Subject: Patrol robot that also disinfects, 30 a year

We are a machine and sheet-metal shop of eight people and build service robots to order, one customer at a time. Factory owners now ask for a six-wheeled robot that patrols the grounds and sprays and fogs disinfectant on its round. We expect to sell 30 a year.

It works outdoors in sun and rain, and crosses between buildings. It must pass a 900 mm doorway and fit a lift car 1,400 mm deep. It has to turn on the spot in a 1.5 m aisle and move sideways up to a wall, without scuffing painted floors. Sills and cable covers are up to 20 mm high. Loading ramps reach 15°, and it must climb and hold there with a full tank. We want at least 1.3 m/s on the flat. Our van hoist limits dry mass to 110 kg.

It carries 16 litres; please rate it for 17 kg, as people fill to the brim. Both sides of an aisle are sprayed at once, at 3 bar. The filler must be no higher than 1 m. Guards want live pictures by day and night over 5G, from a camera that can look over a 1 m barrier.

A charge must last 5 hours, at 36 V to suit our chargers. An emergency stop to ISO 13850 must cut drive and spray, and the robot must also stop when it touches somebody. Without power it must not roll.

Parts and labour should stay under €16,000 each, with no more than €10,000 for tooling in all. We have no moulding machines, and two people do all the assembly, so anything that wears or needs refilling has to be easy to reach.

The designer's answer:

## What the ramp and the doorway ask

I size everything at the limits: 110 kg dry plus 17 kg of liquid, 127 kg.

- **Ramp, 15°:** 127 × 9.81 × sin 15° = 322 N, and about 37 N of rolling drag.
- **One leg:** the tank will not sit in the middle and slopes shift weight, so one wheel must bear a third of the total, 415 N, and 250 N sideways at a grip of 0.6.
- **Energy:** 5 hours on a 36 V, 30 Ah battery (1,080 Wh) leaves 216 W on average.
- **Touching somebody:** at 0.55 m/s, ½ × 127 × 0.55² = 19 J. Over a 38 mm soft edge that is 0.5 kN on average, about 1 kN at the peak. That can injure a leg, so the speed near people must fall until a measured touch is harmless.

## Turning without scuffing

| Option | Result |
|---|---|
| Fixed wheels, skid steering | Turns on the spot, but drags the end wheels sideways over the paint; cannot move sideways |
| Front pair steered by 40° | Centreline radius 610 / tan 40° = 727 mm; needs an aisle over 2 m wide |
| All six steered by ±90° | Turns about its middle, and drives sideways |

I steer all six. The axles are 305 mm apart and the track is 660 mm. For a turn on the spot the corner wheels stand at atan(305/330) = 43°.

Each wheel stands right under its steering axis, so drive force does not twist the steering. Turning a standing wheel takes about 415 N × 0.6 × 17 mm = 4.2 N·m. A 3.6 N·m gear motor through an 18:54 spur pair gives 10.8 N·m, or about 10 after losses. A 51104 thrust bearing carries the weight. A 6005 and a 6001, 57 mm apart, take the side load. The wheel's wires run up the hollow shaft.

## Six driven wheels that hold without power

Climbing takes (322 + 37) / 6 × 0.0825 m = 4.9 N·m per wheel on average. If the light front pair slips, the other four need 7.4 N·m. A gearless hub motor gives 6.8 N·m rated and 20 N·m peak, and needs no chain or gearbox outside the wheel. At 175 rpm a 165 mm wheel runs at 1.5 m/s.

A spring-applied 12 N·m brake sits in each hub. Uphill with a full tank most of the weight is on the rear pair, which holds 2 × 12 / 0.0825 = 291 N. The middle pair has to add only 31 N to reach 322 N.

## Keeping the steering axis upright over sills

A trailing arm of 120 mm would tilt the steering axis by 12° at 25 mm of bump. I let each leg slide upright on a profile rail instead, 15 mm down and 25 mm up, between two coil-over struts.

Two short carriages, 44 mm apart, take the moment: 415 N × 88 mm + 250 N × 217 mm = 91 N·m, or 2.1 kN on each. Peak drive torque adds 242 N × 217 mm / 44 mm = 1.2 kN across. The static rating is 9.4 kN. Rear springs are 6.8 N/mm and the others 2.2 N/mm. At ride height they carry 752 N, about 77 kg of sprung mass, so the robot rides level when full.

## Where 17 kg of liquid can go

In the middle, the tank would displace the electronics or raise the filler. On a rear rack the filler rim is at about 870 mm and the tank can be reached from behind. The price is a rearward centre of gravity. The 10 kg battery lies low, 138 mm ahead of the frame's middle, and wins back only part of it.

A tank of our own would need a mould or much welding. A bought 16 L knapsack sprayer brings tank, lid and pump housing in resistant plastic, and serves the cost aim. A 3 L/min pump feeds two nozzles of 1.5 L/min, each with its own valve. A third valve refills the fog cup on the tank, and PVC pipe forms the stack.

The spray pods are pitched by hand, and each is clamped by four screws in arc slots. They are set once per site, so motors would earn nothing.

## Seeing over a barrier

A fixed post would be simpler. A short lifting neck carries the head lower on the move, and raises the camera from about 1.05 to 1.12 m, looking 12° and 15° down. With the neck down and the head level, the camera stands at 1.09 m. About 4 kg at 330 mm asks 13 N·m of a 20 N·m worm servo, which locks itself. Tilt needs 3 kg × 9.81 × 0.16 m = 4.7 N·m of 6. Pan turns ±170° on a slip ring.

## What the shop makes, and how

| Pieces | Material | Process and what it asks |
|---|---|---|
| Rails, cross members | S235 tube, 30 × 30 × 2 | Sawn, drilled, welded; sleeves under the bolts |
| Battery tub, bumper hangers, wheel carriers | S235 sheet | Laser, folded; constant thickness |
| Deck, rack, neck, pods | 5052-H32 sheet | Laser, folded, welded |
| Wheel shells and covers | 6061-T6 | Turned; seats bored in one chucking |
| Steering housings, leg posts | 6061-T6 | Milled; pockets open to few sides |
| Steering shafts, gears, pinions | 42CrMo4 | Turned; gears hobbed |
| Two body shells | ABS, 3 mm | Vacuum formed, trimmed |
| Head, nose, covers, small holders | PA12 | Powder printed; no tools |

The shells decide the tooling bill. Injection moulds this large would break the €10,000 limit for 30 sets a year. Forming moulds are simple, and ABS keeps the upper body light.

Motors, brakes, bearings, guides, dampers, battery, servos, cameras and the 5G router are bought.

## Stopping, power and wires

The stop button and the bumper's edge lie in series with the relay coils. Either one cuts drives and spray, and the brakes close. The computer stays on.

Each leg has its own driver board on the deck, linked by CAN, and one harness through a grommet. Plugs under the cable cover let a wheel come off alone. Where the hub cable leaves the axle, a plastic bush lines the bore, as a bare steel edge could chafe the cable and short it. Spray hoses of 8 mm run in conduit to the pods.

## Building and servicing it

1. Weld and coat the frame; build wheels and steering units on the bench.
2. Bolt posts to the rails, then add sliders, struts and steering units.
3. Fit deck, boards and harnesses, then shells, neck, head and pods.
4. Mount rack, sprayer, stack and bumper; raise the battery from below.

The battery comes out with its belly plate. With all six screws out, nothing would hold its 10 kg, so the plate's four corner holes are keyholes. The two middle screws come out and the corner ones are only loosened; the plate hangs on them until it is slid 11 mm back and lowered. With the tank off, a rear cover opens the way to fuses and plugs. With the spray hoses unplugged, four screws reached through the roof free the inner frame with the upper body.

## Check against the brief

| Target | Verdict |
|---|---|
| 900 mm doorway | Met as drawn: 773 mm wide, 825 mm with wheels crosswise. To be tried with side edges: (900 − 825) / 2 = 37.5 mm a side must hold edge, carrier and all clearance |
| 1,400 mm lift car | Met: 1,121 mm over edge and stop button, 1,159 mm with a rear edge 38 mm behind the button |
| Turn in 1.5 m; sideways | Met as drawn: 1.29 m circle; ±90° steering. A rear edge 426 mm wide, 675 mm behind the middle axle, widens the circle to 2 × √(675² + 213²) = 1,416 mm, which a turn in a real aisle must confirm |
| No scuffing | To be tested; a standing wheel still twists on its contact patch |
| 20 mm sills | To be tested; the bump travel is 25 mm from ride height, and what sag at 127 kg and on a ramp leaves of it is to be worked out |
| 15° ramp, full; no rolling without power | To be tested; the brakes suffice by the sums above. Peak torque does too, but 7.4 N·m is over the rated 6.8, so the motors' heat on a long ramp must be worked out |
| 1.3 m/s | Met: 1.5 m/s |
| 110 kg dry | To be tested: the design figure is 86 kg, but the parts add up to nearer 99 kg, and the new touch edges and neck guard come on top |
| 16 L, 17 kg | Volume met: 16 L, and 17 L to the brim; spraying empties it in 16 / 3 = 5.3 minutes. Not shown for the rack: its tray and welds are to be calculated for 17 kg with jolts |
| 3 bar, both sides | Pump rated 4 bar; pressure at the nozzles to be tested |
| Filler below 1 m | Met: about 870 mm |
| View over 1 m; night; 5G | Met: 1.09 m with the head level; 1.12 m raised, but then looking 15° down; infrared lamps, thermal camera and router fitted |
| 5 hours at 36 V | To be tested against 216 W |
| Sun and rain | To be tested; how hot boards and battery get under the black covers is still to be calculated |
| ISO 13850 | Stop fitted; circuit to be assessed |
| Stop on touch | Missed: only the front has a touch edge, and it is not shown to absorb a stop from 0.55 m/s: at a grip of 0.6 braking alone takes at least 0.55² / (2 × 0.6 × 9.81) = 26 mm of its 38 mm, so the delay of relays and brakes and the rubber's usable depth must set a lower speed. Lidar and sonars must slow the robot ahead and sideways; nothing senses the rear, so it may only creep backward. Rear and sides need touch edges too: one as wide as the rack behind it, and flatter ones along the sides and round behind the rear wheels, as 825 + 2 × 38 = 901 mm would not pass the doorway. While the robot backs away from one touch, the other edges must stay live |
| €16,000 and €10,000 | Not costed; bought sprayer, formed shells and prints serve them |
| 30 a year | Suits these processes; whether two people can assemble that many needs a count of hours |
| Easy to reach | Met for the filler; wheels and battery need the robot lifted; missed for fuses, pump and strainer, which need the tank off; they must move behind outside covers, the fuses apart from the wet parts and the strainer with a tap ahead of it, or opening it drains the tank. The cost is longer leads and hoses |

Weak spots I accept, except where I name a change:

- With a full tank, at 86 kg dry, I estimate that it tips backward at 28° and that the brakes hold to 23°, or less if it is heavier. At 127 kg the same force holds only 18°, so the controller must limit it to 15°, the brief's steepest ramp.
- The fog stack lets the head look up by only 3° with the neck down, and keeps it 15° down with the neck fully up.
- The leg guides are not sized for hitting a kerb at speed, and their static rating is to be confirmed with the supplier. This I do not accept: the kerb load must be worked out, then the guides made larger or the speed near kerbs cut.
- The lift servo has no finger guard. The neck needs a guard over the gap between arm and pedestal.

Open points:

- The model below does not have the rear and side touch edges, the neck guard or the new places for fuses, pump and strainer yet.
- To be worked out: carriers for the edges, and a relay for each on the power board that bridges it alone; a neck guard that follows the arm through 35° and lets the cables pass; covers, leads and hoses for the new places.
- Touch edges, speed near people, neck guard and kerb load hold up its release. The new places for fuses, pump and strainer hold up only the series.

design.py (build123d, millimetres) builds the pieces and their assembly, and ends with product, the parts list, where each made piece names the folder of its shop programs. Its other words: bodies: what moves as one, the first standing still; joins: how the copies of a body hold; joints: a tree, each at 0 in the pose drawn; stops: copies that meet at the end of a range; couples: gears, screws, belts and cables; rolls: how it runs on the floor; springs: their two ends; order: each copy with the way it comes from, and how far; show: about six seconds of the product at work; along: threaded on before the wire is fixed; carries: the load of its use; yearly: how many are made in a year; spec: the ratings, loads, sizes and flows of such a product; drives: what moves each axis; tools: tool points with their payload; harnesses: wires and cables with their ends, holds and runs, cut to length. Part 1 of 5:

FILE: design.py
"""Six-wheeled patrol robot with a disinfectant sprayer and a fog stack. x forward, y to its left, z up."""
import functools
import math

from build123d import *
from build123d.topology import SkipClean


# Stance
TRACK, AXLE_PITCH, MID_AXLE = 660, 305, 5
AXLES = (MID_AXLE + AXLE_PITCH, MID_AXLE, MID_AXLE - AXLE_PITCH)
LEG_NAMES = ("front right", "middle right", "rear right", "front left", "middle left", "rear left")
STEER = (32, 0, 36, 32, 0, 36)  # the left wheels' angles
STEER_LIMIT, DROOP, BUMP = 90, 15, 25

# Wheel: z runs outward along the axle from the tyre's middle
WHEEL_D, TYRE_W, RIM_D, BEAD_D, SHOULDER_D = 165, 68, 122, 130, 131
TREADS, TREAD_DEPTH = 14, 1.8
RIM_IN, RIM_FLANGE, RIM_OUT, RIM_END, CAP_D, CAP_TOP, CAP_SEAT_D = -33.5, -21.5, 29.5, 50.5, 106, 54, 101
ROTOR_D, STATOR_D, SLOTS, MAGNETS = 116, 104, 27, 30
STACK_IN, STACK_OUT, COIL_END, STATOR_SEAT, STATOR_WEB = -19, 19, 4, 2, 18
BRAKE_D, BRAKE_Z, BRAKE_DISC_Z, BRAKE_SQUARE, BRAKE_SCREW_R = 93, (24, 46), (40, 43.5), 34, 26
HALL_RADII, HALL_SPAN, HALL_Z = (36, 51), 100, -25.5
OUTER_BEARING_AT, INNER_BEARING_AT = 39, -33  # 6001 and 6003
WHEEL_SCREW_R, WHEEL_COVER_D, WHEEL_COVER_T = 61.3, BEAD_D - 0.2, 2.5
AXLE_END, AXLE_STEP, AXLE_FLATS, WIRE_BORE, WIRE_PORT = -57, -40, 13, 8, -12
AXLE_BUSH_D, AXLE_BUSH_L = 10, 6  # keeps the wires off the bore's edge
STATOR_FIT, END_FLOAT = 0.03, 0.3
STATOR_KEY = (6, 18, 13, 6.5)  # DIN 6885 A: width, length, middle and the keyway's floor
CARRIER_Y, CARRIER_T, CARRIER_TOP = 41, 6, 174
CABLE_COVER_BACK, CABLE_COVER_SCREWS = 59, [(-12, 152), (12, 152)]

# Steering unit: z up its axis from the floor, y inboard
FLANGE_D, FLANGE_TOP, FLANGE_SCREW_R = 50, 186, 20
HOUSING_D, HOUSING_BACK = 54, 66
HOUSING_FOOT, HOUSING_SPLIT, HOUSING_TOP = 187, 220, 293
MAIN_BEARING_Z, THRUST_Z, PILOT_TOP, TOP_BEARING_Z, SHAFT_TOP = 194, 209, 226, 253, 274
GEAR_WASHER_T, GEAR_HUB_D, GEAR_L = 1.5, 28, 22
GEAR_Z = PILOT_TOP + GEAR_WASHER_T + END_FLOAT
SUPPORT_Z, THRUST_SEAT_D = THRUST_Z - 2, 36
MODULE, GEAR_TEETH, PINION_TEETH, GEAR_W, BACKLASH = 0.8, 54, 18, 10, 0.06
MOTOR_Y = MODULE * (GEAR_TEETH + PINION_TEETH) / 2
MOTOR_D, MOTOR_L, GEARBOX_L, MOTOR_Z, MOTOR_SCREW_X = 32, 82, 40, 265, 13
PINION_TOP, PINION_SOCKET, PINION_PLAY = MOTOR_Z - 8, 8, 0.02
SOCKET_DRILL, SOCKET_DRILL_X, SOCKET_MOUTH, CHIP_ROOM = 5, -0.5, 7.5, 6
COLLAR_AT = 333
STEERING_KEY = KEY_W, KEY_L, KEY_Z, KEY_FLOOR = 5, 18, GEAR_Z + GEAR_L / 2, 5.5  # DIN 6885 A
RIBS = [(-16, -29.5), (16, -29.5)]
HOUSING_SCREWS = [*RIBS, (0, 58)]
COVER_SCREWS = [*RIBS, (-23.5, 42), (23.5, 42)]
COVER_W, COVER_FRONT, COVER_STEP, COVER_TOP, COVER_EAR, COVER_PORT_Z = 38, -26, 324, 365, 4, 354

# Suspension, in the steering unit's frame
STRUT_X, STRUT_Y, STRUT_TOP, STRUT_FOOT = 53, 88, 301, 152
TOP_EYE_W, FOOT_EYE_W, CROSS_PIN_D = 30, 16, 14
SPRING_SEAT, SPRING_L, SPRING_BORE = 197, 90, 23
SPRING, REAR_SPRING = (2.5, 11, 108), (3.5, 12, 106)  # wire, active coils and free length: 2.2 and 6.8 N/mm, which ride level with a full tank
BUMP_STOP_D, BUMP_STOP_L, SPRING_SPIGOT = 20, 25, 5
SLIDER_T, WEB_Y, WEB_T, WEB_Z = 6, 73, 6, (187, 247)
WEB_WINDOW = (-15, 15, 207, 227, 4)  # lightens the web between the carriages
SLIDER_SCREWS = [(26, 272), (58, 238)]
POST_W, POST_FACE, POST_FOOT, POST_HEAD, POST_BOLT_X, POST_BOLT_Z = 34, 103, 155, 289, 9, 313
POST_FRONT, POST_TOE = 76, 80  # the foot stands back from the steered tyre
GUIDE_HOLES, GUIDE_H, GUIDE_SEAT = (162, 222, 282), 12.5, 7.2  # low rail of size 15 for M4 screws (EGR15U)
CARRIAGE_L, CARRIAGE_BLOCK, CARRIAGE_GAP, CARRIAGE_PITCH = 40, 23, 4.5, 26  # short carriage, 24 high (EGH15SA)
CARRIAGE_Z, CARRIAGE_SPAN = 217, 44  # two carriages take the wheel's moments as a pair of forces
BUFFER_Y, BUFFER_L, BUFFER_W, BUFFER_T = 85, 32, 9, 5
GUIDE_W, CARRIAGE_W, GUIDE_GROOVE, WEB_LIP, GROOVE_PLAY = 15, 34, 3, 2, 0.08  # rail and carriage lie between shoulders, and are screwed down against one
LUG_DEPTH, LUG_FOOT, LUG_BOLT_Z, LUG_SLEEVE_L = 20, 223, 235, 24

# Chassis
TUBE, TUBE_WALL, RAIL_Y, RAIL_Z, RAIL_L = 30, 2, 200, 310, 800
RAIL_TOP, RAIL_UNDER = RAIL_Z + TUBE / 2, RAIL_Z - TUBE / 2
RAIL_HOLES = [(-208, 10), (-166, 10), (-73, 16), (135, 16), (185, 10), (228, 10)]
CROSS_X = (265, -RAIL_L / 2 + TUBE / 2)
TUB_X, TUB_HALF, TUB_FLOOR, TUB_T = (-385, 330), RAIL_Y + TUBE / 2 - LUG_DEPTH, 216, 1.2
DECK_X, DECK_T = (-262, 320), 3
DECK_TOP = RAIL_TOP + DECK_T
DECK_SCREWS, RACK_SCREWS, HANGER_SCREWS = (-245, 60, 275), (-380, -322), (338, 375)
RIVET_NUTS, RIVET_NUT_D, RIVET_NUT_HEAD, CRUSH_SLEEVE_D = DECK_SCREWS + RACK_SCREWS + HANGER_SCREWS, 7, 9, 12
BAY_X, BAY_HALF, BAY_T, BAY_FLANGE = (-250, 310), 190, 2, 62
LEG_PORTS, LEG_PORT_Z, SONAR_PORTS, SONAR_PORT_Z = (225, -80, -215), 372, (268, 110, -160), 440
LEG_PORT_D, SONAR_PORT_D = 40, 12  # the plugs pass through
EARTH_STUDS = [(-35, 373), (205, 347)]
HANGER_Y, HANGER_T, BUMPER_SCREWS = 291, 6, [(413, 149), (413, 163)]
HANGER_X, HANGER_CHEEK_T, BRACE_Z = (404, 438), 4, 293  # cheek and brace
BUMPER_X, BUMPER_Z, BUMPER_KINK, BUMPER_HALF, BUMPER_SWEEP = 436, 156, 214, 375, 8
BAR_W, BAR_H, BAR_WALL, BAR_BEND, EDGE_W = 15, 30, 2, 90, 38

# Electrics bay
BATTERY_AT, BATTERY_SIZE, BATTERY_SCREWS, BATTERY_PORT = 138, (350, 320, 76), (300, 290), (-170, -105)  # far forward, against the tank's weight
BELLY_T, BELLY_SCREWS = 2, [(BATTERY_AT + x, y) for x in (-150, 0, 150) for y in (-176, 176)]
BELLY_SLIDE, KEYHOLE_D = 11, 10.5  # the plate slides back to drop off its corner screws
BOARD_T, BOARD_LIFT = 1.6, 7.5
DRIVER_SIZE, DRIVER_X, DRIVER_Y = (120, 80), (215, -50, -184), 132
POWER_SIZE, POWER_X, LEG_PLUGS, LEG_PLUG_Y = (210, 150), 20, (80, -40, -78), 65
COMPUTER_X, COMPUTER_SIZE, CONVERTER_X, CONVERTER_SIZE = 235, (120, 130, 52), -195, (76, 110, 36)
DUST_AT, IMU_AT = (-118, 58), (-118, -58)

# Body shells. A facet is a point on it, the way it faces in plan, and its lean from upright
SKIRT_Z, LEDGE_Z, CREASE_Z, ROOF_Z = 372, 540, 645, 768
LOWER_WALL, UPPER_WALL, SHELL_R = 3, 3, 10
CREASE_HALF, SHOULDER_LEAN = 205, 13
LOWER_FACETS = {"side": ((0, -274, SKIRT_Z), -90, 3), "front": ((335, 0, SKIRT_Z), 0, 3), "rear": ((-298, 0, SKIRT_Z), 180, 3),
                "front corner": ((274, -274, SKIRT_Z), -45, 3), "rear corner": ((-234, -274, SKIRT_Z), -150, 3)}
UPPER_FACETS = {"side": ((0, -CREASE_HALF, CREASE_Z), -90, 7), "front": ((288, 0, CREASE_Z), 0, 13), "rear": ((-228, 0, CREASE_Z), 180, 7),
                "front corner": ((222, -CREASE_HALF, CREASE_Z), -42, 9), "rear corner": ((-188, -CREASE_HALF, CREASE_Z), -155, 8),
                "shoulder": ((0, -CREASE_HALF, CREASE_Z), -90, SHOULDER_LEAN), "bonnet": ((288, 0, CREASE_Z), 0, 35), "back": ((-228, 0, CREASE_Z), 180, 26),
                "cheek": ((222, -CREASE_HALF, CREASE_Z), -42, 25), "haunch": ((-188, -CREASE_HALF, CREASE_Z), -155, 27)}
OPENING_X, OPENING_HALF, OPENING_R = (-190, 270), 125, 30
REAR_COVER, REAR_COVER_RIVETS, HARNESS_PORT_V = (-140, 140, 8, 154, 6), [(u, v) for u in (-130, 130) for v in (28, 134)], 58
HAND_OPENING, SEAL_T, SEAL_GAP = (-115, 115, 80, 146, 14), 3, 2
SLOT_CUTTER_X, SLOT_CUTTER_R = -307, 31.5  # a disc cutter opens the rear wall from outside
SKIRT_NOTCHES = [(-35, 43, 407), (197, 262, 388)]
SIGN_Z, SIGN_T, SIGN_RIVETS = (411, 523), 1.5, [(-124, 48), (-124, 130)]
TAPE_W, TAPE_T, TAPE_ENDS = 12, 0.6, (-90, 380)  # under the signs, from each screw
SONAR_D, SONAR_HOLE, SEALANT = 28, 22, 0.1
LIGHT_BAR_AT, LIGHT_BAR_L, LIGHT_PITCH, LIGHT_SCREW = (93, -48), 182, 28, 84
HATCH_SCREW, HORN_AT, HORN_Y, HORN_D, HORN_BAR_V, HORN_BAR_SCREW = 17, (312, 598), 172, 96, -48, 75
NOSE_HALF, NOSE_FOOT, NOSE_TOP, NOSE_TIP, LIDAR_X, LIDAR_Z = 54, 283, 481, 429, 392, 408
NOSE_SCREWS = [(-40, 20), (40, 20), (-40, 90), (40, 90)]
NOSE_CAP_SCREWS = [(343, 473), (357, 473)]
NOSE_BROW, NOSE_CHIN = 446, 390
NOSE_DRAIN_D, NOSE_DRAIN_X = 8, 350
CAMERA_BOX_Z, CAMERA_BOX_X = (668, 712), 286
ARCH_X, ARCH_T, ARCH_HALF, ARCH_SCREWS, ARCH_SCREW_Y = (-92, 152), 3, 200, (-70, 130), 138
ROOF_PLUG_D, BACKING_T = 12, 6

# Shoulders and pods: from the middle of the right shoulder disc
SHOULDER_X, SHOULDER_Z, SIDE_PLATE_T, DISC_D, DISC_T, DISC_SCREW_R = 20, 705, 3, 118, 5, 52
SIDE_PLATE_SCREWS = [(-86, 30), (-88, -30), (122, -30), (106, 30)]
POD_PITCH, POD_RANGE = 3, (-10, 20)
SHELF_Y, SHELF_Z, SHELF_T, POD_RAIL_T, POD_SCREWS = -28, 50, 12, 8, (-125, 24)
POD_X, POD_T, POD_FLOOR, POD_CREASE, POD_EAVE, POD_RIDGE, POD_INNER, POD_OUTER = (-253, 120), 1.5, 80, 140, 207, 217, 42, -54
POD_COVER_SCREWS, POD_COVER_SCREW_Z, POD_VENT_PITCH = (-170, 92), 188, 22
LANCE_Y, LANCE_Z, LANCE_D, LANCE_X, NOZZLE_X = -12, 158, 10, (-352, 112), -366
NOZZLE_BACK, NOZZLE_UP, MUZZLE_SCREWS, CLAMP_SCREWS, LANCE_SCREW_X = 23, 12, (75, 105), (-190, -165), -308
FILTER_X, FILTER_Z, FILTER_PORT = -243, 100, 13.5
COLLET_D = LANCE_D - 0.15  # the grip of the push-fit ends
FIN_X, FIN_SCREW = -218, 26

# Neck and head
LIFT_AT, TILT_AT, LIFT_RANGE = (-150, 0, 890), (20, 0, 962), (0, 35)
TILT, TILT_RANGE, TILT_FOR_LIFT, PAN, PAN_LIMIT = 12, (-15, 48), 38, -30, 170
SERVO_HALF, CHEEK_T, HORN_HALF, ARM_T, HORN_SCREW_R = 22, 3, 28, 5, 15
LIFT_CASE, LIFT_SCREWS = (-32, 32, -90, 28), [(-22, -80), (22, -80), (0, -52)]
TILT_CASE, TILT_SCREWS = (-24, 72, -23, 30), [(60, 22), (60, -8)]
PEDESTAL_SCREWS, PEDESTAL_T, NECK_PORT = [(x, y) for x in (-80, -10) for y in (-40, 40)], 5, -50
GLANDS = [(NECK_PORT, y) for y in (-9.5, 9.5)]
ARM_PANEL_DEPTH, ARM_STUD, YOKE_STUD = 1, (183, 97), (13, 50)
PAN_X, YOKE_TOP, DRUM_H, DRUM_D, PAN_FOOT_SCREWS, PAN_SCREW_R = 12, 58, 42, 124, (48, 22), 22
HEAD_SEAM, HEAD_WALL, HEAD_FLOOR, FACE_X, BEZEL_L = 75, 3, 4, 140, 15
CROWN_ROWS = [(-208, 50, 184), (-105, 68, 183), (-45, 76, 179), (20, 79, 170), (85, 76, 152), (FACE_X, 66, 127)]  # x, half width, top
JAW_ROWS = [(-105, 68, 30), (-45, 76, 0), (20, 79, -3), (85, 76, -10), (FACE_X, 66, -17)]  # x, half width, bottom
TAIL_SLOPE, EAR_AT, EAR_R, EAR_HALF = 42, (-56, 57), 54, 98
BEZEL_SCREWS, HEAD_SCREW_AT, WINDOW_SCREWS = [(y, z) for z in (58, 92) for y in (-50, 50)], (91, 58), [(49, 100), (46, 5)]
LAMPS, CAMERA_AT, THERMAL_AT = [(y, z) for y in (-28, 28) for z in (72, 100)], (-28, 24), (26, 26)
ANTENNAS = [(-100, 116, 76), (-72, 132, 72), (-28, 110, 80)]  # x, z and the boss's face
ROUTER_AT, ROUTER_SIZE = (10, 0, 62), (100, 76, 24)

# Rack and sprayer; the sprayer's sizes from the middle of its foot
TRAY_X, TRAY_T, TAIL_X, TAIL_HALF, TAIL_FLOOR, TAIL_TOP = (-580, -285), 5, -556, 185, 208, 603
TAIL_T, GUSSET_T, REAR_PLATE_T, UPRIGHT_T = 2, 3, 3, 5
TAIL_BOX_HALF, TAIL_SCREWS = 173, [(y, z) for y in (-179, 179) for z in (227, 304)]
TRAY_WINDOW = (-535, -360, -100, 100, 20)  # under the sprayer
EAR_SCREWS, DRAIN_AT = [(TRAY_X[0] + 14, y) for y in (-RAIL_Y, RAIL_Y)], (-512, -RAIL_Y, 305)
UPRIGHT_X, UPRIGHT_Y, STRAP_T, HOOP_Z, HOOP_BACK, HOOP_SCREWS = -412, 170, 3, 549, -531, (-424, -400)
HOOP_HALF = UPRIGHT_Y + UPRIGHT_T / 2 + STRAP_T
REAR_BOX_Z, REAR_BOX_HALF, REAR_BOX_DEPTH, STOP_AT, CHARGER_AT = (392, 568), 150, 34, (70, 525), (-60, 430)
SWITCH_AT = (0, 525)
REAR_BOX_SCREWS, REAR_BOX_SEAT = [(y, z) for y in (-140, 140) for z in (402, 558)], 6
REAR_BOX_HOLE = 3.8  # takes up the print's scatter between the far screws
TANK_X, TANK_LEAN, TANK_DEPTH, TANK_W, TANK_R, TANK_WALL = -448, 6, 190, 320, 45, 2.5
TANK_FOOT, COLLAR_Z, TANK_TOP, BASE_TOP, BASE_FLOOR, SEAM_X = 138, 470, 522, 150, 18, -24
TANK_FLOOR, HOLLOW_R, HOLLOW_DEPTH = 209, 215, 30  # it holds 16 L, and 17 L to the brim
FILLER_AT, FILLER_D, FILLER_H, FILLER_THREAD, MOUTH_D = (-18, -80), 120, 16, (12, 4), 100  # the thread's length and pitch
BASE_SCREWS, PAD_SCREWS, PAD_Z = [(x, y) for x in (-500, -405) for y in (-120, 120)], (-70, 70), (32, 460)
TANK_SCREWS, TANK_SCREW_X, LUG_X, LUG_L = [(y, TANK_FOOT - 10) for y in (-70, 70)], -98, -78, 20
GASKET_T, OUTLET_D, OVERFLOW_AT, CABLE_HOLE_Z = 2, 20, (56, 17), 62
G_QUARTER = (13.16, 1.337)  # pipe thread G1/4
PUMP_Z, PUMP_SCREWS, OUTLETS = 50, [(-36, -50), (36, -50)], (-42, -24, -6)
STACK_AT, STACK_LEAN = (-342, 62, 842), 13
BARREL_D, BARREL_Z, RISER_D, RISER_Z, PIPE_WALL = 125, (16, 222), 55, (258, 414), 2.5
STACK_FOOT_T, CUP_RIM, CUP_WALL, OVERFLOW_H, CUP_SEAL_Z, BARREL_SCREW_Z, THUMB_SCREW_Z = 7, 70, 5, 74, 58, 26, 182
LEAD_IN_L, LEAD_IN_ANGLE = 3.5, 15  # of the barrel over its O-ring, ISO 3601-2
ELBOW_Z, ELBOW_REACH, FAN_Z, FLOAT_Z = 464, 73, 135, 82

# Standard parts
CLEAR = {3: 3.4, 4: 4.5, 5: 5.5, 6: 6.6, 8: 9}
PITCH = {3: 0.5, 4: 0.7, 5: 0.8, 6: 1, 8: 1.25, 12: 1.5}
CLINCH = {4: (5.4, 7.9), 5: (6.4, 8.7)}  # shank and body of self-clinching nuts
SEAT_FIT = 0.01  # bearing seats are this much under the ring's size
EDGE_BREAK = 0.3  # on the cut edges of sheets that are too large for the tumbler
PILOT = 2.3  # for 2.9 tapping screws
BEARINGS = {698: (8, 19, 6), 6001: (12, 28, 8), 6003: (17, 35, 10), 6005: (25, 47, 12)}
CUT, KEEP = Mode.SUBTRACT, Mode.INTERSECT
UP, DOWN, FORE, AFT, LEFT, RIGHT = (0, 0, 1), (0, 0, -1), (1, 0, 0), (-1, 0, 0), (0, 1, 0), (0, -1, 0)


# ---- Features and patterns


def sin(degrees):
    return math.sin(math.radians(degrees))


def cos(degrees):
    return math.cos(math.radians(degrees))


def tan(degrees):
    return math.tan(math.radians(degrees))


def ring(radius, count, start=0):
    return [(radius * cos(start + 360 * k / count), radius * sin(start + 360 * k / count)) for k in range(count)]


def corners(length, width):
    return [(i * length / 2, j * width / 2) for i in (-1, 1) for j in (-1, 1)]


def outline(points):
    """A face through corners (u, v), or (u, v, radius) where they are rounded."""
    spots, stops, edges = [Vector(p[0], p[1]) for p in points], [], []
    for k, (point, here) in enumerate(zip(points, spots)):
        radius = point[2] if len(point) > 2 else 0
        if not radius:
            stops.append((here, None, here))
            continue
        back, on_ = (spots[k - 1] - here).normalized(), (spots[(k + 1) % len(spots)] - here).normalized()
        half = math.acos(back.dot(on_)) / 2
        reach = radius / math.tan(half)
        stops.append((here + back * reach, here + (back + on_).normalized() * (radius / math.sin(half) - radius), here + on_ * reach))
    for (start, middle, end), following in zip(stops, stops[1:] + stops[:1]):
        if middle is not None:
            edges.append(Edge.make_three_point_arc(start, middle, end))
        if (following[0] - end).length > 1e-6:
            edges.append(Edge.make_line(end, following[0]))
    return Face(Wire(edges))


def panel(u0, u1, v0, v1, radius=0):
    return outline([(u0, v0, radius), (u1, v0, radius), (u1, v1, radius), (u0, v1, radius)])


def strip(path, thickness, radius):
    """The section of a bent sheet: it lies to the left of the path, with that radius inside each bend."""
    spots = [Vector(*p) for p in path]
    ways = [(b - a).normalized() for a, b in zip(spots, spots[1:])]
    near, far = [], []
    for here, before, after in zip(spots, ways[:1] + ways, ways + ways[-1:]):
        across = Vector(-before.Y - after.Y, before.X + after.X) * (thickness / (1 + before.dot(after)))
        turn = before.cross(after).Z
        radii = (0, 0) if abs(turn) < 1e-9 else (radius + thickness, radius) if turn > 0 else (radius, radius + thickness)
        near.append((here.X, here.Y, radii[0]))
        far.append((here.X + across.X, here.Y + across.Y, radii[1]))
    return outline(near + far[::-1])


def along_x(face, x0, x1, mode=Mode.ADD):
    """Extrudes a (y, z) sketch."""
    extrude(Plane.YZ.offset(x0) * face, x1 - x0, dir=FORE, mode=mode)


def along_y(face, y0, y1, mode=Mode.ADD):
    """Extrudes an (x, z) sketch."""
    extrude(Plane.XZ.offset(-y0) * face, y1 - y0, dir=LEFT, mode=mode)


def along_z(face, z0, z1, mode=Mode.ADD):
    """Extrudes an (x, y) sketch."""
    extrude(Plane.XY.offset(z0) * face, z1 - z0, dir=UP, mode=mode)


def turned(profile, mode=Mode.ADD):
    """Revolves (radius, z) corners about z."""
    revolve(Plane.XZ * outline(profile), Axis.Z, mode=mode)


def block(x0, x1, y0, y1, z0, z1, mode=Mode.ADD):
    with Locations(((x0 + x1) / 2, (y0 + y1) / 2, (z0 + z1) / 2)):
        Box(abs(x1 - x0), abs(y1 - y0), abs(z1 - z0), mode=mode)


def on(point, way):
    """A place at that point whose z looks that way."""
    return Plane(origin=point, z_dir=way).location


def rounds(diameter, places, start, end, mode=Mode.ADD):
    """A round boss, or with CUT a hole, along the z of each place."""
    with Locations(*[place * Pos(0, 0, (start + end) / 2) for place in places]):
        Cylinder(diameter / 2, abs(end - start), mode=mode)


def round_x(diameter, spots, x0, x1, mode=Mode.ADD):
    rounds(diameter, [on((0, y, z), FORE) for y, z in spots], x0, x1, mode)


def round_y(diameter, spots, y0, y1, mode=Mode.ADD):
    rounds(diameter, [on((x, 0, z), LEFT) for x, z in spots], y0, y1, mode)


def round_z(diameter, spots, z0, z1, mode=Mode.ADD):
    rounds(diameter, [Pos(x, y) for x, y in spots], z0, z1, mode)


CENTRE = [(0, 0)]
TIE_HOLE = 4.5  # in pairs, for cable ties
CARRIER_TIE_Z, ARCH_TIE, PEDESTAL_TIE, ARM_TIE, YOKE_TIE = 154, (140, 597), (42, -52), (72, 69), (-11, 46)
UPRIGHT_TIES, PLATE_TIE, HOOP_TIE = (346, 527), (140, 485), (-460, 552)


def beside(spot):
    return [(spot[0] - 5, spot[1]), (spot[0] + 5, spot[1])]


def over_and_under(spot):
    return [(spot[0], spot[1] - 5), (spot[0], spot[1] + 5)]


def sleeve(outside, bore, z0, z1):
    with BuildPart() as part:
        round_z(outside, CENTRE, z0, z1)
        round_z(bore, CENTRE, z0, z1, CUT)
    return part.part


def brush(part, thickness, size):
    """Breaks outline, windows and vents of a folded sheet on both sides. The blank is brushed to this before it is folded"""
    normals = {}
    for face in part.faces():
        for edge in face.edges():
            normals.setdefault(edge, []).append(face.normal_at(edge @ 0.5))
    square = [edge for edge, pair in normals.items() if abs(pair[0].dot(pair[-1])) < 0.5]
    if size:
        chamfer([edge for edge in square if (edge.radius > 4 if edge.is_closed else abs(edge.length - thickness) > 0.02)], size)


def other_hand(piece):
    with BuildPart() as part:
        mirror(piece, Plane.XZ)
    return part.part


def flipped(v):
    x, y, z = v
    return (x, -y, z)


def both(*places):
    """The places on the right, then their twins on the left."""
    planes = [Plane(place) for place in places]
    return [*places, *(Plane(flipped(p.origin), flipped(p.x_dir), flipped(p.z_dir)).location for p in planes)]


def facet(point, facing, lean):
    """The frame of a facet: x level along it, y up its slope, z outward."""
    return Plane(point, (-sin(facing), cos(facing), 0), (cos(facing) * cos(lean), sin(facing) * cos(lean), sin(lean))).location


def gear_face(teeth):
    """Involute teeth, 20 degrees, one tooth on +x."""
    pitch = MODULE * teeth / 2
    base, root, tip = pitch * cos(20), pitch - 1.25 * MODULE, pitch + MODULE
    roll = lambda r: math.degrees(math.tan(math.acos(base / r)) - math.acos(base / r)) if r > base else 0
    half = lambda r: 90 / teeth - math.degrees(BACKLASH / 2 / pitch) + roll(pitch) - roll(r)
    start, edges = max(base, root), []
    for k in range(teeth):
        spot = lambda r, side, k=k: (r * cos(360 * k / teeth + side * half(r)), r * sin(360 * k / teeth + side * half(r)))
        for side in (-1, 1):
            edges.append(Edge.make_three_point_arc(spot(start, side), spot(pitch, side), spot(tip, side)))
            if start > root:
                edges.append(Edge.make_line(spot(root, side), spot(start, side)))
        edges += [Edge.make_line(spot(tip, -1), spot(tip, 1)), Edge.make_line(spot(root, 1), spot(root, -1, k + 1))]
    return Face(Wire(edges))


# ---- Frames of the sub-assemblies

HERE = [Location()]
LEGS = [Pos(x, side * TRACK / 2) * Rot(0, 0, 90 + 90 * side) for side in (-1, 1) for x in AXLES]
FORKS = [leg * Rot(0, 0, angle) for leg, angle in zip(LEGS, STEER)]
HUBS = [fork * Pos(0, 0, WHEEL_D / 2) * Rot(90, 0, 0) for fork in FORKS]
PINIONS = [leg * Pos(0, MOTOR_Y) * Rot(0, 0, -90 - angle * GEAR_TEETH / PINION_TEETH) for leg, angle in zip(LEGS, STEER)]
HALL_BOARD = Pos(0, 0, HALL_Z) * Rot(0, 180, 0)
DRIVERS = [Pos(x, side * DRIVER_Y, DECK_TOP) * Rot(0, 0, 90 + 90 * side) for side in (-1, 1) for x in DRIVER_X]
POWER = Pos(POWER_X, 0, DECK_TOP)
LOWER = {name: facet(*sizes) for name, sizes in LOWER_FACETS.items()}
UPPER = {name: facet(*sizes) for name, sizes in UPPER_FACETS.items()}
SONARS = both(LOWER["front corner"] * Pos(54, 34), LOWER["side"] * Pos(129, 21), LOWER["side"] * Pos(-177, 21))
LIGHT_BARS = both(UPPER["side"] * Pos(*LIGHT_BAR_AT))
HATCHES = [*both(UPPER["cheek"] * Pos(22, 100)), UPPER["bonnet"] * Pos(0, 118)]
HORN_BAR = UPPER["front"] * Pos(0, HORN_BAR_V)
HORN_BOLT = (HORN_BAR * Pos(0, 0, 22)).position
SHOULDER = Pos(SHOULDER_X, (SHOULDER_Z - CREASE_Z) * tan(SHOULDER_LEAN) - CREASE_HALF - SIDE_PLATE_T / cos(SHOULDER_LEAN), SHOULDER_Z) * Rot(-SHOULDER_LEAN, 0, 0)
DISC = SHOULDER * Rot(0, POD_PITCH, 0)
POD = DISC * Rot(SHOULDER_LEAN, 0, 0)
LANCE = POD * Pos(0, LANCE_Y)
POD_ROOF = Pos(0, POD_OUTER, POD_EAVE) * Rot(math.degrees(math.atan2(POD_RIDGE - POD_EAVE, POD_INNER - POD_OUTER)), 0, 0)
FIN = POD_ROOF * Pos(FIN_X, 32)
NOZZLE = LANCE * Pos(NOZZLE_X, 0, LANCE_Z) * Rot(90 - NOZZLE_UP, 0, 0)
LIFT = Pos(*LIFT_AT)
YOKE = Pos(*TILT_AT) * Rot(0, TILT, 0)
DRUM = YOKE * Pos(PAN_X, 0, YOKE_TOP + DRUM_H)
HEAD = DRUM * Rot(0, 0, PAN)
SPRAYER = Pos(TANK_X, 0, RAIL_TOP + TRAY_T) * Rot(0, TANK_LEAN, 0)
STACK = Pos(*STACK_AT) * Rot(0, STACK_LEAN, 0)
STACK_FEET = [Pos(x, y, TANK_TOP) for x, y in ((-22, 62), (62, -12), (50, 136))]


# ---- Standard parts


def socket_screw(d, length, head, key):
    """A screw with that head profile and a hexagon socket."""
    with BuildPart() as part:
        turned([(0, -length), (0.39 * d, -length), (d / 2, 0.11 * d - length), *head, (0, head[-1][1])])
        along_z(outline(ring(key / math.sqrt(3), 6)), head[-1][1] - 0.4 * d, head[-1][1], CUT)
    return part.part


def make_cap_screw(d, length):
    radius, key = {3: (2.75, 2.5), 4: (3.5, 3), 5: (4.25, 4), 6: (5, 5), 8: (6.5, 6)}[d]
    return socket_screw(d, length, [(d / 2, 0), (radius, 0), (radius, 0.9 * d), (radius - 0.08 * d, d)], key)


def make_button_screw(d, length):
    radius, key = {3: (2.85, 2), 4: (3.8, 2.5), 5: (4.75, 3), 6: (5.25, 4)}[d]
    return socket_screw(d, length, [(d / 2, 0), (radius, 0), (radius, 0.2 * d, 0.2 * d), (0.42 * d, 0.55 * d)], key)


def make_flange_screw():
    return socket_screw(5, 16, [(2.5, -3.1), (5.6, 0)], 3)


def make_tapping_screw(length=9.5):
    with BuildPart() as part:
        turned([(0, -length), (0.3, -length), (1.45, 2.3 - length), (1.45, 0), (2.75, 0), (2.75, 1.4), (1.8, 2.4), (0, 2.4)])
        block(-1.4, 1.4, -0.35, 0.35, 1.1, 2.4, CUT)
        block(-0.35, 0.35, -1.4, 1.4, 1.1, 2.4, CUT)
    return part.part


def make_nut(d, flats, height):
    corner, bevel = flats / math.sqrt(3), flats / 16
    with BuildPart() as part:
        along_z(outline(ring(corner, 6)), 0, height)
        turned([(d / 2, 0), (flats / 2, 0), (corner + 0.1, bevel), (corner + 0.1, height - bevel), (flats / 2, height), (d / 2, height)], KEEP)
    return part.part


def make_clinch_nut(d):
    shank, body = CLINCH[d]
    with BuildPart() as part:
        turned([(d / 2, -0.9), (shank / 2, -0.9), (shank / 2, 0), (body / 2, 0), (body / 2, 2), (d / 2, 2)])
    return part.part


def make_inner_ring(number):
    bore, outside, width = BEARINGS[number]
    return sleeve(bore + 0.32 * (outside - bore), bore, 0, width)


def make_outer_ring(number):
    bore, outside, width = BEARINGS[number]
    return sleeve(outside, bore + 0.32 * (outside - bore) + 0.5, 0, width)


# Thrust ball bearing 51104
THRUST_BORE = 20  # bore of the shaft washer
THRUST_OD = 35  # outside diameter of the housing washer
THRUST_H = 10  # height
THRUST_HB = 21  # bore of the housing washer, clear of the shaft
THRUST_R = 0.3  # smallest corner radius of the washers
THRUST_BALL = 5.556  # ball diameter
THRUST_N = 13  # balls


def thrust_helper(bore, outside):
    with BuildPart() as washer:
        Cylinder(outside / 2, (THRUST_H - 0.55 * THRUST_BALL) / 2, align=(Align.CENTER, Align.CENTER, Align.MIN))
        Cylinder(bore / 2, THRUST_H, mode=Mode.SUBTRACT)
        fillet(washer.edges().filter_by(GeomType.CIRCLE).group_by(Axis.Z)[0], THRUST_R)
        with Locations((0, 0, THRUST_H / 2 + 0.02 * THRUST_BALL - 0.02)):
            Torus((THRUST_BORE + THRUST_OD) / 4, 0.52 * THRUST_BALL, mode=Mode.SUBTRACT)  # the groove that the balls run in
    return washer.part


def make_thrust_housing_washer():
    return thrust_helper(THRUST_HB, THRUST_OD)


def make_thrust_balls():
    with BuildPart() as balls:
        Cylinder((THRUST_BORE + THRUST_OD) / 4 + 0.58 * THRUST_BALL, 0.35 * THRUST_BALL)  # the cage
        Cylinder((THRUST_BORE + THRUST_OD) / 4 - 0.58 * THRUST_BALL, THRUST_H, mode=Mode.SUBTRACT)
        with PolarLocations((THRUST_BORE + THRUST_OD) / 4, THRUST_N):
            Sphere(THRUST_BALL / 2)
    return Pos(0, 0, THRUST_H / 2) * balls.part


def make_thrust_shaft_washer():
    return Location((0, 0, THRUST_H), (180, 0, 0)) * thrust_helper(THRUST_BORE, THRUST_OD - 0.2)


def make_grommet(hole, bore, wall):
    with BuildPart() as part:
        lip = hole / 2 + min(hole / 8, 2)
        turned([(bore / 2, -2), (lip, -2), (lip, 0), (hole / 2, 0), (hole / 2, wall), (lip, wall), (lip, wall + 2), (bore / 2, wall + 2)])
    return part.part


def make_push_in_grommet(hole, bore, wall):
    with BuildPart() as part:
        turned([(bore / 2, -3), (hole / 2 - 1, -3), (hole / 2 + 0.6, 0), (hole / 2, 0), (hole / 2, wall), (hole / 2 + 2, wall), (hole / 2 + 2, wall + 2), (bore / 2, wall + 2)])
    return part.part


# ---- Hub-motor wheel


def tyre_sector(under, angle, bead):
    """So many degrees of a half of the plain tyre, centred on +x, with its tread that far under size and its bore widened from bead on."""
    half, rise = TYRE_W / 2, (WHEEL_D - SHOULDER_D) / 2
    crown, shoulder = (WHEEL_D / 2 - under, 0), (SHOULDER_D / 2 - 2 * under, half)
    with BuildPart() as part:
        with BuildSketch(Plane.XZ.rotated((0, 0, -angle / 2))):
            with BuildLine():
                RadiusArc(shoulder, crown, (half**2 + rise**2) / (2 * rise) + 2)
                Polyline(shoulder, (BEAD_D / 2 - 2 * under, half), (BEAD_D / 2 - 2 * under, bead), (RIM_D / 2, bead), (RIM_D / 2, 0), crown)
            make_face()
        revolve(axis=Axis.Z, revolution_arc=angle)
    return part.part


def tread_sector(bead):
    pitch = 360 / TREADS
    horseshoe = outline([(-10.5, 13), (-10.5, -12, 10), (10.5, -12, 10), (10.5, 13), (7.5, 13), (7.5, -9, 7), (-7.5, -9, 7), (-7.5, 13)])
    with BuildSketch() as eye:
        RectangleRounded(16, 19, 7)
        RectangleRounded(10, 13, 4, mode=CUT)
        Circle(1.2)
    with BuildPart() as grooves:
        shoulder = Plane((76, 0, 22), LEFT, (cos(33), 0, sin(33)))
        extrude([shoulder * horseshoe, shoulder * panel(-2, 2, -1, 13), shoulder * panel(-1.2, 1.2, -6.2, -3.8, 1.2)], 9, both=True)
        for side in (-1, 1):
            extrude(Rot(0, 0, side * pitch / 2) * (Plane.YZ.offset(WHEEL_D / 2) * eye.sketch), 5, both=True)
        add(tyre_sector(TREAD_DEPTH, 3 * pitch, bead), mode=CUT)
    with BuildPart() as sector:
        add(tyre_sector(0, pitch, bead))
        add(grooves.part, mode=CUT)
    return sector.part


def make_tyre():
    with BuildPart() as part, SkipClean():
        with PolarLocations(0, TREADS):
            add([tread_sector(RIM_OUT), Rot(180, 0, 0) * tread_sector(-RIM_FLANGE)], clean=False)
    return part.part


BRAKE_ROOM_R, SHELL_FLOOR = BRAKE_D / 2 + 1.5, OUTER_BEARING_AT + 8
SHELL_OUTSIDE = [(BEAD_D / 2 - 0.3, RIM_IN), (BEAD_D / 2, RIM_IN + 0.3), (BEAD_D / 2, RIM_FLANGE - 0.5), (BEAD_D / 2 - 0.5, RIM_FLANGE), (RIM_D / 2, RIM_FLANGE), (RIM_D / 2, RIM_OUT - 1),
                 (RIM_D / 2 - 1, RIM_OUT), (CAP_SEAT_D / 2, RIM_OUT), (CAP_SEAT_D / 2, RIM_END - 1.5), (CAP_SEAT_D / 2 - 1.5, RIM_END)]
SHELL_BORE = [(ROTOR_D / 2 + 0.3, RIM_IN), (ROTOR_D / 2, RIM_IN + 0.3), (ROTOR_D / 2, STACK_OUT), (ROTOR_D / 2 - 1.5, STACK_OUT), (ROTOR_D / 2 - 1.5, RIM_OUT - 3.5), (BRAKE_ROOM_R, RIM_OUT - 3.5),
              (BRAKE_ROOM_R, OUTER_BEARING_AT), (14.5, OUTER_BEARING_AT), (14 - SEAT_FIT / 2, OUTER_BEARING_AT + 0.5), (14 - SEAT_FIT / 2, SHELL_FLOOR), (11.5, SHELL_FLOOR), (11.5, RIM_END)]
WHEEL_COVER = [(14, RIM_IN - WHEEL_COVER_T), (WHEEL_COVER_D / 2 - 0.3, RIM_IN - WHEEL_COVER_T), (WHEEL_COVER_D / 2, RIM_IN - WHEEL_COVER_T + 0.3), (WHEEL_COVER_D / 2, RIM_IN),
               (ROTOR_D / 2 - 0.03, RIM_IN), (ROTOR_D / 2 - 0.03, RIM_IN + 1.5), (ROTOR_D / 2 - 0.3, RIM_IN + 1.8), (21, RIM_IN + 1.8), (21, INNER_BEARING_AT + 10),
               (18, INNER_BEARING_AT + 10), (17.5 - SEAT_FIT / 2, INNER_BEARING_AT + 9.5), (17.5 - SEAT_FIT / 2, INNER_BEARING_AT), (14, INNER_BEARING_AT)]
AXLE = [(0, AXLE_END), (7, AXLE_END), (8, AXLE_END + 1), (8, AXLE_STEP), (8.5, AXLE_STEP + 0.8), (8.5, INNER_BEARING_AT + 10), (11, INNER_BEARING_AT + 10),
        (11, STATOR_SEAT), (10 + STATOR_FIT / 2, STATOR_SEAT), (10 + STATOR_FIT / 2, BRAKE_Z[0] - 0.5), (9.5, BRAKE_Z[0]), (8, BRAKE_Z[0]),
        (8, OUTER_BEARING_AT - END_FLOAT), (6, OUTER_BEARING_AT - END_FLOAT), (6, SHELL_FLOOR), (5.5, SHELL_FLOOR + 0.5), (0, SHELL_FLOOR + 0.5)]
AXLE_SPACER = [(8.6, INNER_BEARING_AT), (11.25, INNER_BEARING_AT), (11.25, 4 - CARRIER_Y), (14.5, 4 - CARRIER_Y), (15, 3.5 - CARRIER_Y), (15, -CARRIER_Y), (8.6, -CARRIER_Y)]


def brake_square(play=0):
    half = BRAKE_SQUARE / 2 + play
    return panel(-half, half, -half, half, 6 + play)


def make_wheel_shell():
    """Its square bearing boss drives the brake disc."""
    with BuildPart() as part:
        turned(SHELL_OUTSIDE + SHELL_BORE[::-1])
        with BuildSketch(Plane.XY.offset(OUTER_BEARING_AT)):
            Circle(BRAKE_ROOM_R)
            add(brake_square(), mode=CUT)
        extrude(amount=SHELL_FLOOR - OUTER_BEARING_AT, mode=CUT)
        round_z(4, ring(WHEEL_SCREW_R, 6), RIM_IN, RIM_IN + 9, CUT)
    return part.part


def make_wheel_cover():
    with BuildPart() as part:
        turned(WHEEL_COVER)
        round_z(CLEAR[4], ring(WHEEL_SCREW_R, 6), RIM_IN - WHEEL_COVER_T, RIM_IN, CUT)
    return part.part


def key_face(width, length, middle, _):
    return panel(-width / 2, width / 2, middle - length / 2, middle + length / 2, width / 2)


def make_key(key):
    width, floor = key[0], key[-1]
    with BuildPart() as part:
        along_x(key_face(*key), floor, floor + width)
    return part.part


def make_axle():
    with BuildPart() as part:
        turned(AXLE)
        round_z(WIRE_BORE, CENTRE, AXLE_END, WIRE_PORT + 7, CUT)
        round_z(AXLE_BUSH_D, CENTRE, AXLE_END, AXLE_END + AXLE_BUSH_L, CUT)
        round_y(WIRE_BORE, [(0, WIRE_PORT)], 0, 12, CUT)  # the wires are potted in it
        along_x(key_face(*STATOR_KEY), STATOR_KEY[-1], 12, CUT)
        for side in (-1, 1):
            block(side * AXLE_FLATS / 2, side * 10, -10, 10, AXLE_END, AXLE_STEP, CUT)
    return part.part


def make_axle_spacer():
    """The nut clamps carrier, spacer and the bearing's inner ring against the axle's collar."""
    with BuildPart() as part:
        turned(AXLE_SPACER)
    return part.part


def make_hub_cap():
    seat, brim, face = CAP_SEAT_D / 2 + 0.1, BEAD_D / 2 - 0.1, CAP_TOP - 1
    with BuildPart() as part:
        turned([(seat, RIM_OUT), (brim, RIM_OUT), (brim, TYRE_W / 2), (CAP_D / 2 + 1, TYRE_W / 2 + 1, 2), (CAP_D / 2 - 0.5, face, 5), (0, face), (0, RIM_END + 0.1), (seat, RIM_END + 0.1, 2)])
        with BuildSketch(Plane.XY.offset(face)):
            with PolarLocations(0, 4):
                add(panel(1.5, 23.5, 1.5, 23.5, 1))
                add(outline([(6, 6), (19, 8), (8, 19)]), mode=CUT)
        extrude(amount=CAP_TOP - face)
    return part.part


def make_stator():
    tip, face = STATOR_D / 2, BRAKE_Z[0]
    with BuildPart() as tooth:
        block(33, tip - 2, -2.3, 2.3, STACK_IN, STACK_OUT)
        block(tip - 2.5, tip - 0.2, -4.9, 4.9, STACK_IN, STACK_OUT)
        block(36, tip - 3, -3.9, 3.9, STACK_IN - COIL_END, STACK_OUT + COIL_END)
    with BuildPart() as part:
        turned([(10, STATOR_SEAT + 0.5), (10.5, STATOR_SEAT), (17, STATOR_SEAT), (17, STATOR_WEB), (30, STATOR_WEB), (30, STACK_IN), (35, STACK_IN), (35, face), (10, face)])
        with PolarLocations(0, SLOTS, 90):
            add(tooth.part)
        block(0, STATOR_KEY[-1] + STATOR_KEY[0] + 0.3, -STATOR_KEY[0] / 2, STATOR_KEY[0] / 2, STATOR_SEAT, face, CUT)
        round_z(CLEAR[4], BRAKE_SCREWS, STATOR_WEB, face, CUT)
        round_z(7, [(0, BRAKE_SCREW_R)], STATOR_WEB, face, CUT)  # for the brake's lead
    return part.part


BRAKE_SCREWS = ring(BRAKE_SCREW_R, 4, 45)


def make_wheel_brake():
    """Magnet, sprung armature and end plate: without current the springs clamp the disc."""
    (back, front), (near, far) = BRAKE_Z, BRAKE_DISC_Z
    with BuildPart() as part:
        turned([(20, back), (BRAKE_D / 2, back), (BRAKE_D / 2, front), (27, front), (27, far + 0.1), (39, far + 0.1), (39, near - 0.1), (27, near - 0.1), (27, near - 4), (20, near - 4)])
        round_z(4, BRAKE_SCREWS, back, back + 8, CUT)
    return part.part


def make_brake_disc():
    with BuildPart() as part:
        round_z(76, CENTRE, *BRAKE_DISC_Z)
        along_z(brake_square(0.05), *BRAKE_DISC_Z, CUT)
        chamfer(part.faces().sort_by(Axis.Z)[-1].inner_wires()[0].edges(), 0.6)
    return part.part

def make_magnet_ring():
    with BuildPart() as part:
        inside, outside, foot = ROTOR_D / 2 - 3, ROTOR_D / 2 - 0.03, STACK_IN - 6
        turned([(inside, foot), (outside, foot), (outside, STACK_OUT - 0.6), (outside - 0.6, STACK_OUT), (inside, STACK_OUT)])
        with Locations((0, 0, (foot + STACK_OUT) / 2)):
            with PolarLocations(STATOR_D / 2 + 2, MAGNETS):
                Box(3, 10, STACK_OUT - foot)
    return part.part


def hall_sector(section):
    revolve(Rot(0, 0, 90 - HALL_SPAN / 2) * (Plane.XZ * section), Axis.Z, HALL_SPAN)


def make_hall_board():
    with BuildPart() as part:
        hall_sector(panel(*HALL_RADII, 0, BOARD_T))
    return part.part


def make_hall_carrier():
    """Stands on the stator's yoke. Its floor parts the board's solder joints from the coils."""
    (inner, outer), coils = HALL_RADII, STACK_IN - COIL_END - 0.2
    with BuildPart() as part:
        hall_sector(outline([(31, STACK_IN), (31, HALL_Z), (inner + 1, HALL_Z), (inner + 1, coils - 1), (outer - 4, coils - 1), (outer - 4, HALL_Z), (outer, HALL_Z), (outer, coils), (35, coils), (35, STACK_IN)]))
    return part.part


CARRIER_BEND, CARRIER_FOOT = 10, 60


def make_wheel_carrier():
    half, back = FLANGE_D / 2 + 4, CARRIER_Y + CARRIER_T
    with BuildPart() as part:
        along_x(strip([(back, CARRIER_FOOT), (back, CARRIER_TOP), (-half, CARRIER_TOP)], CARRIER_T, CARRIER_BEND), -half, half)
        along_z(outline([(-half, -half, 18), (half, -half, 18), (half, 60), (-half, 60)]), 0, 200, KEEP)
        along_y(outline([(-half, CARRIER_FOOT, 20), (half, CARRIER_FOOT, 20), (half, 200), (-half, 200)]), -60, 60, KEEP)
        with BuildSketch(Plane.XZ.offset(-back)):
            with Locations((0, WHEEL_D / 2)):
                Circle(8.15)
                Rectangle(AXLE_FLATS + 0.25, 20, mode=KEEP)
        extrude(amount=CARRIER_T, mode=CUT)
        round_y(TIE_HOLE, beside((0, CARRIER_TIE_Z)), CARRIER_Y, back, CUT)
        round_y(3, CABLE_COVER_SCREWS, CARRIER_Y, back, CUT)
        round_z(CLEAR[5], ring(FLANGE_SCREW_R, 6), CARRIER_TOP - CARRIER_T, CARRIER_TOP, CUT)
        with Locations(*[(x, y, CARRIER_TOP - CARRIER_T) for x, y in ring(FLANGE_SCREW_R, 6)]):
            Cone(5.6, 2, 3.6, align=(Align.CENTER, Align.CENTER, Align.MIN), mode=CUT)
    return part.part


def make_cable_cover():
    """Hides the axle nut, the wheel's plugs and the wires on the carrier's back."""
    back, front, bend = CARRIER_Y + CARRIER_T, FLANGE_D / 2 + 0.5, CARRIER_BEND + CARRIER_T
    with BuildPart() as part:
        along_x(outline([(back, 64), (72, 64, 6), (72, 124, 20), (CABLE_COVER_BACK, 146, 4), (CABLE_COVER_BACK, FLANGE_TOP - 1, 26),
                         (front, FLANGE_TOP - 1), (front, CARRIER_TOP), (back, CARRIER_TOP, bend)]), -18, 18)
        along_x(outline([(20, 66), (70, 66, 4), (70, 123.5, 18), (57, 145.5, 6), (57, FLANGE_TOP - 3, 24), (20, FLANGE_TOP - 3)]), -15, 15, CUT)
        round_y(8, CABLE_COVER_SCREWS, back, CABLE_COVER_BACK)
        round_y(CLEAR[3], CABLE_COVER_SCREWS, back, CABLE_COVER_BACK, CUT)
    return part.part


# ---- Steering unit

CLIP_Z, CLIP_GROOVE_D, TOP_SEAT = GEAR_Z + GEAR_L, 16.2, TOP_BEARING_Z + 8
STEERING_SHAFT = [(WIRE_BORE / 2, CARRIER_TOP), (FLANGE_D / 2 - 0.5, CARRIER_TOP), (FLANGE_D / 2, CARRIER_TOP + 0.5), (FLANGE_D / 2, FLANGE_TOP), (12.5, FLANGE_TOP),
                  (12.5, SUPPORT_Z - 0.8), (12.1, SUPPORT_Z), (10, SUPPORT_Z), (10, GEAR_Z - 0.3), (9.7, GEAR_Z), (8.49, GEAR_Z), (8.49, TOP_BEARING_Z - END_FLOAT - 0.5),
                  (8, TOP_BEARING_Z - END_FLOAT), (6, TOP_BEARING_Z - END_FLOAT), (6, SHAFT_TOP - 0.5), (5.5, SHAFT_TOP), (WIRE_BORE / 2, SHAFT_TOP)]
PINION_Z = (GEAR_Z - 0.5, GEAR_Z + GEAR_W + 0.5)
PINION_JOURNAL = [(3.5, HOUSING_SPLIT), (3.99, HOUSING_SPLIT + 0.8), (3.99, PILOT_TOP + END_FLOAT), (5, PILOT_TOP + END_FLOAT), (5, PINION_Z[0])]
PINION_STEM = [(5.5, PINION_TOP), (6, PINION_TOP - 0.5), (6, PINION_Z[1])]
WIRE_SLOT_W, WIRE_SLOT_DEPTH = 9, 9


def make_steering_shaft():
    with BuildPart() as part:
        turned(STEERING_SHAFT)
        turned([(CLIP_GROOVE_D / 2, CLIP_Z), (9, CLIP_Z), (9, CLIP_Z + 1.1), (CLIP_GROOVE_D / 2, CLIP_Z + 1.1)], CUT)  # DIN 471 groove
        half = WIRE_SLOT_W / 2
        along_z(panel(-half, half, -half, FLANGE_D, half), CARRIER_TOP, CARRIER_TOP + WIRE_SLOT_DEPTH, CUT)
        along_x(key_face(*STEERING_KEY), KEY_FLOOR, 10, CUT)
        round_z(5, ring(FLANGE_SCREW_R, 6), CARRIER_TOP, FLANGE_TOP, CUT)
    return part.part


def make_circlip():
    with BuildPart() as part:
        round_z(20.4, [(0.4, 0)], 0, 1)
        round_z(CLIP_GROOVE_D, CENTRE, 0, 1, CUT)
        block(-12, 0, -0.8, 0.8, 0, 1, CUT)
    return part.part


def make_shaft_seal():
    with BuildPart() as part:
        turned([(12.5, 0), (23.5, 0), (23.5, 7), (21.5, 7), (21.5, 2), (15, 2), (15, 5), (12.5, 5)])
    return part.part


def make_steering_gear():
    """Keyed to the shaft under a circlip. A wheel in the air hangs by it on the washer on the lower housing."""
    with BuildPart() as part:
        along_z(gear_face(GEAR_TEETH), GEAR_Z, GEAR_Z + GEAR_W)
        round_z(GEAR_HUB_D, CENTRE, GEAR_Z + GEAR_W, CLIP_Z)
        round_z(17, CENTRE, GEAR_Z, CLIP_Z, CUT)
        block(0, KEY_FLOOR + KEY_W + 0.3, -KEY_W / 2, KEY_W / 2, GEAR_Z, CLIP_Z, CUT)
    return part.part


def d_shaft(play=0):
    """The motor's 6 mm shaft with its flat, with that much play all round."""
    with BuildSketch() as sketch:
        Circle(3 + play)
        with Locations((play - 2, 0)):
            Rectangle(8, 7, mode=KEEP)
    return sketch.sketch


def make_pinion():
    """Its own bearing, close under the teeth, takes the tooth force; the stem slips over the motor's shaft."""
    with BuildPart() as part:
        along_z(gear_face(PINION_TEETH), *PINION_Z)
        turned([(0, HOUSING_SPLIT), *PINION_JOURNAL, (0, PINION_Z[0])])
        turned([(0, PINION_TOP), *PINION_STEM, (0, PINION_Z[1])])
        with Locations((SOCKET_DRILL_X, 0, PINION_TOP)):
            CounterSinkHole(SOCKET_DRILL / 2, SOCKET_MOUTH / 2, PINION_SOCKET + CHIP_ROOM, 90)  # with room for the broach's chips
        along_z(d_shaft(PINION_PLAY), PINION_TOP - PINION_SOCKET, PINION_TOP, CUT)
    return part.part


def make_steering_motor():
    with BuildPart() as part:
        turned([(3.1, -2), (8, -2), (8, 0), (MOTOR_D / 2, 0), (MOTOR_D / 2, GEARBOX_L), (15, GEARBOX_L), (15, MOTOR_L, 2), (0, MOTOR_L), (0, 10), (3.1, 10)])
        round_z(3, ring(MOTOR_SCREW_X, 2), 0, 6, CUT)
    return part.part


def make_steering_motor_shaft():
    with BuildPart() as part:
        along_z(d_shaft(), PINION_TOP - PINION_SOCKET + 0.5, PINION_TOP)
        round_z(6, CENTRE, PINION_TOP, MOTOR_Z + 9.9)
    return part.part


FLUTE_FLOOR = -28
BACK_POCKET, BACK_POCKET_FLOOR = (-23, 23, 244, 289, 6.5), 51  # lightens the housing
MOTOR_WELL = (-16.5, 16.5, -22, 48, 6.5)  # under the cover, for the gear motor and the angle sensor


def flutes():
    """The two hollows that leave three upright ribs on the housing's outer side."""
    side = [(11, HOUSING_TOP + 8), (11, HOUSING_SPLIT - 8), (3.5, HOUSING_SPLIT - 8), (3.5, HOUSING_TOP - 16, 3)]
    return outline(side + [(-x, *rest) for x, *rest in side[::-1]])


def make_upper_housing():
    half = HOUSING_D / 2
    flank = [(half, HOUSING_BACK, 4), (half, 12, 9), (half + 3, 6, 2), (half, 0, 9), (half, -10, 20), (21, -22, 9), (21, -35, 4.5)]
    with BuildPart() as part:
        along_z(outline(flank + [(-x, y, r) for x, y, r in flank[::-1]]), HOUSING_SPLIT, HOUSING_TOP)
        along_y(flutes(), -36, FLUTE_FLOOR, CUT)
        round_z(47, CENTRE, HOUSING_SPLIT, TOP_BEARING_Z, CUT)
        along_z(panel(-21, 21, 0, 48, 11), HOUSING_SPLIT, TOP_BEARING_Z, CUT)
        along_z(panel(*MOTOR_WELL), MOTOR_Z, HOUSING_TOP, CUT)
        along_y(panel(*BACK_POCKET), BACK_POCKET_FLOOR, HOUSING_BACK, CUT)
        round_z(28 - SEAT_FIT, CENTRE, TOP_BEARING_Z, TOP_SEAT, CUT)  # 6001 seat
        round_z(22, CENTRE, TOP_SEAT, MOTOR_Z, CUT)
        round_z(16.1, [(0, MOTOR_Y)], TOP_BEARING_Z, MOTOR_Z, CUT)
        round_z(CLEAR[3], [(x, MOTOR_Y) for x in (-MOTOR_SCREW_X, MOTOR_SCREW_X)], TOP_BEARING_Z, MOTOR_Z, CUT)
        round_z(4, HOUSING_SCREWS, HOUSING_SPLIT, HOUSING_SPLIT + 12, CUT)
        round_z(3, COVER_SCREWS, HOUSING_TOP - 10, HOUSING_TOP, CUT)
        for side in (-1, 1):
            round_x(5, SLIDER_SCREWS, side * (half - 13), side * half, CUT)
    return part.part


def make_lower_housing():
    half, band = HOUSING_D / 2, HOUSING_SPLIT - 9
    with BuildPart() as part:
        along_z(outline([(-half, HOUSING_BACK, 4), (-half, -14, 20), (-20, -37, 5), (20, -37, 5), (half, -14, 20), (half, HOUSING_BACK, 4)]), band, HOUSING_SPLIT)
        with BuildSketch(Plane.XY.offset(HOUSING_FOOT)) as barrel:
            Circle(half - 0.5)
            add(panel(-6, 6, -36, 0, 2))
            fillet([v for v in barrel.vertices() if abs(abs(v.X) - 6) < 0.01 and -30 < v.Y < -20], 5.5)
        extrude(amount=band - HOUSING_FOOT)
        with BuildSketch(Plane.XY.offset(HOUSING_SPLIT)) as pilot:
            Circle(46.95 / 2)
            with Locations((0, MOTOR_Y)):
                Circle(13)
            fillet([v for v in pilot.vertices() if 15 < v.Y < 25], 8.5)
        extrude(amount=PILOT_TOP - HOUSING_SPLIT)
        round_z(19 - SEAT_FIT, [(0, MOTOR_Y)], HOUSING_SPLIT, PILOT_TOP, CUT)  # 698 seat
        round_z(15, [(0, MOTOR_Y)], HOUSING_SPLIT - 1, HOUSING_SPLIT, CUT)
        round_z(47, CENTRE, HOUSING_FOOT, MAIN_BEARING_Z + 12, CUT)  # seal and 6005 seat
        round_z(THRUST_SEAT_D, CENTRE, HOUSING_FOOT, THRUST_Z + 10, CUT)  # 51104 seat
        round_z(22, CENTRE, HOUSING_FOOT, PILOT_TOP, CUT)
        round_z(CLEAR[4], HOUSING_SCREWS, band, HOUSING_SPLIT, CUT)
    return part.part
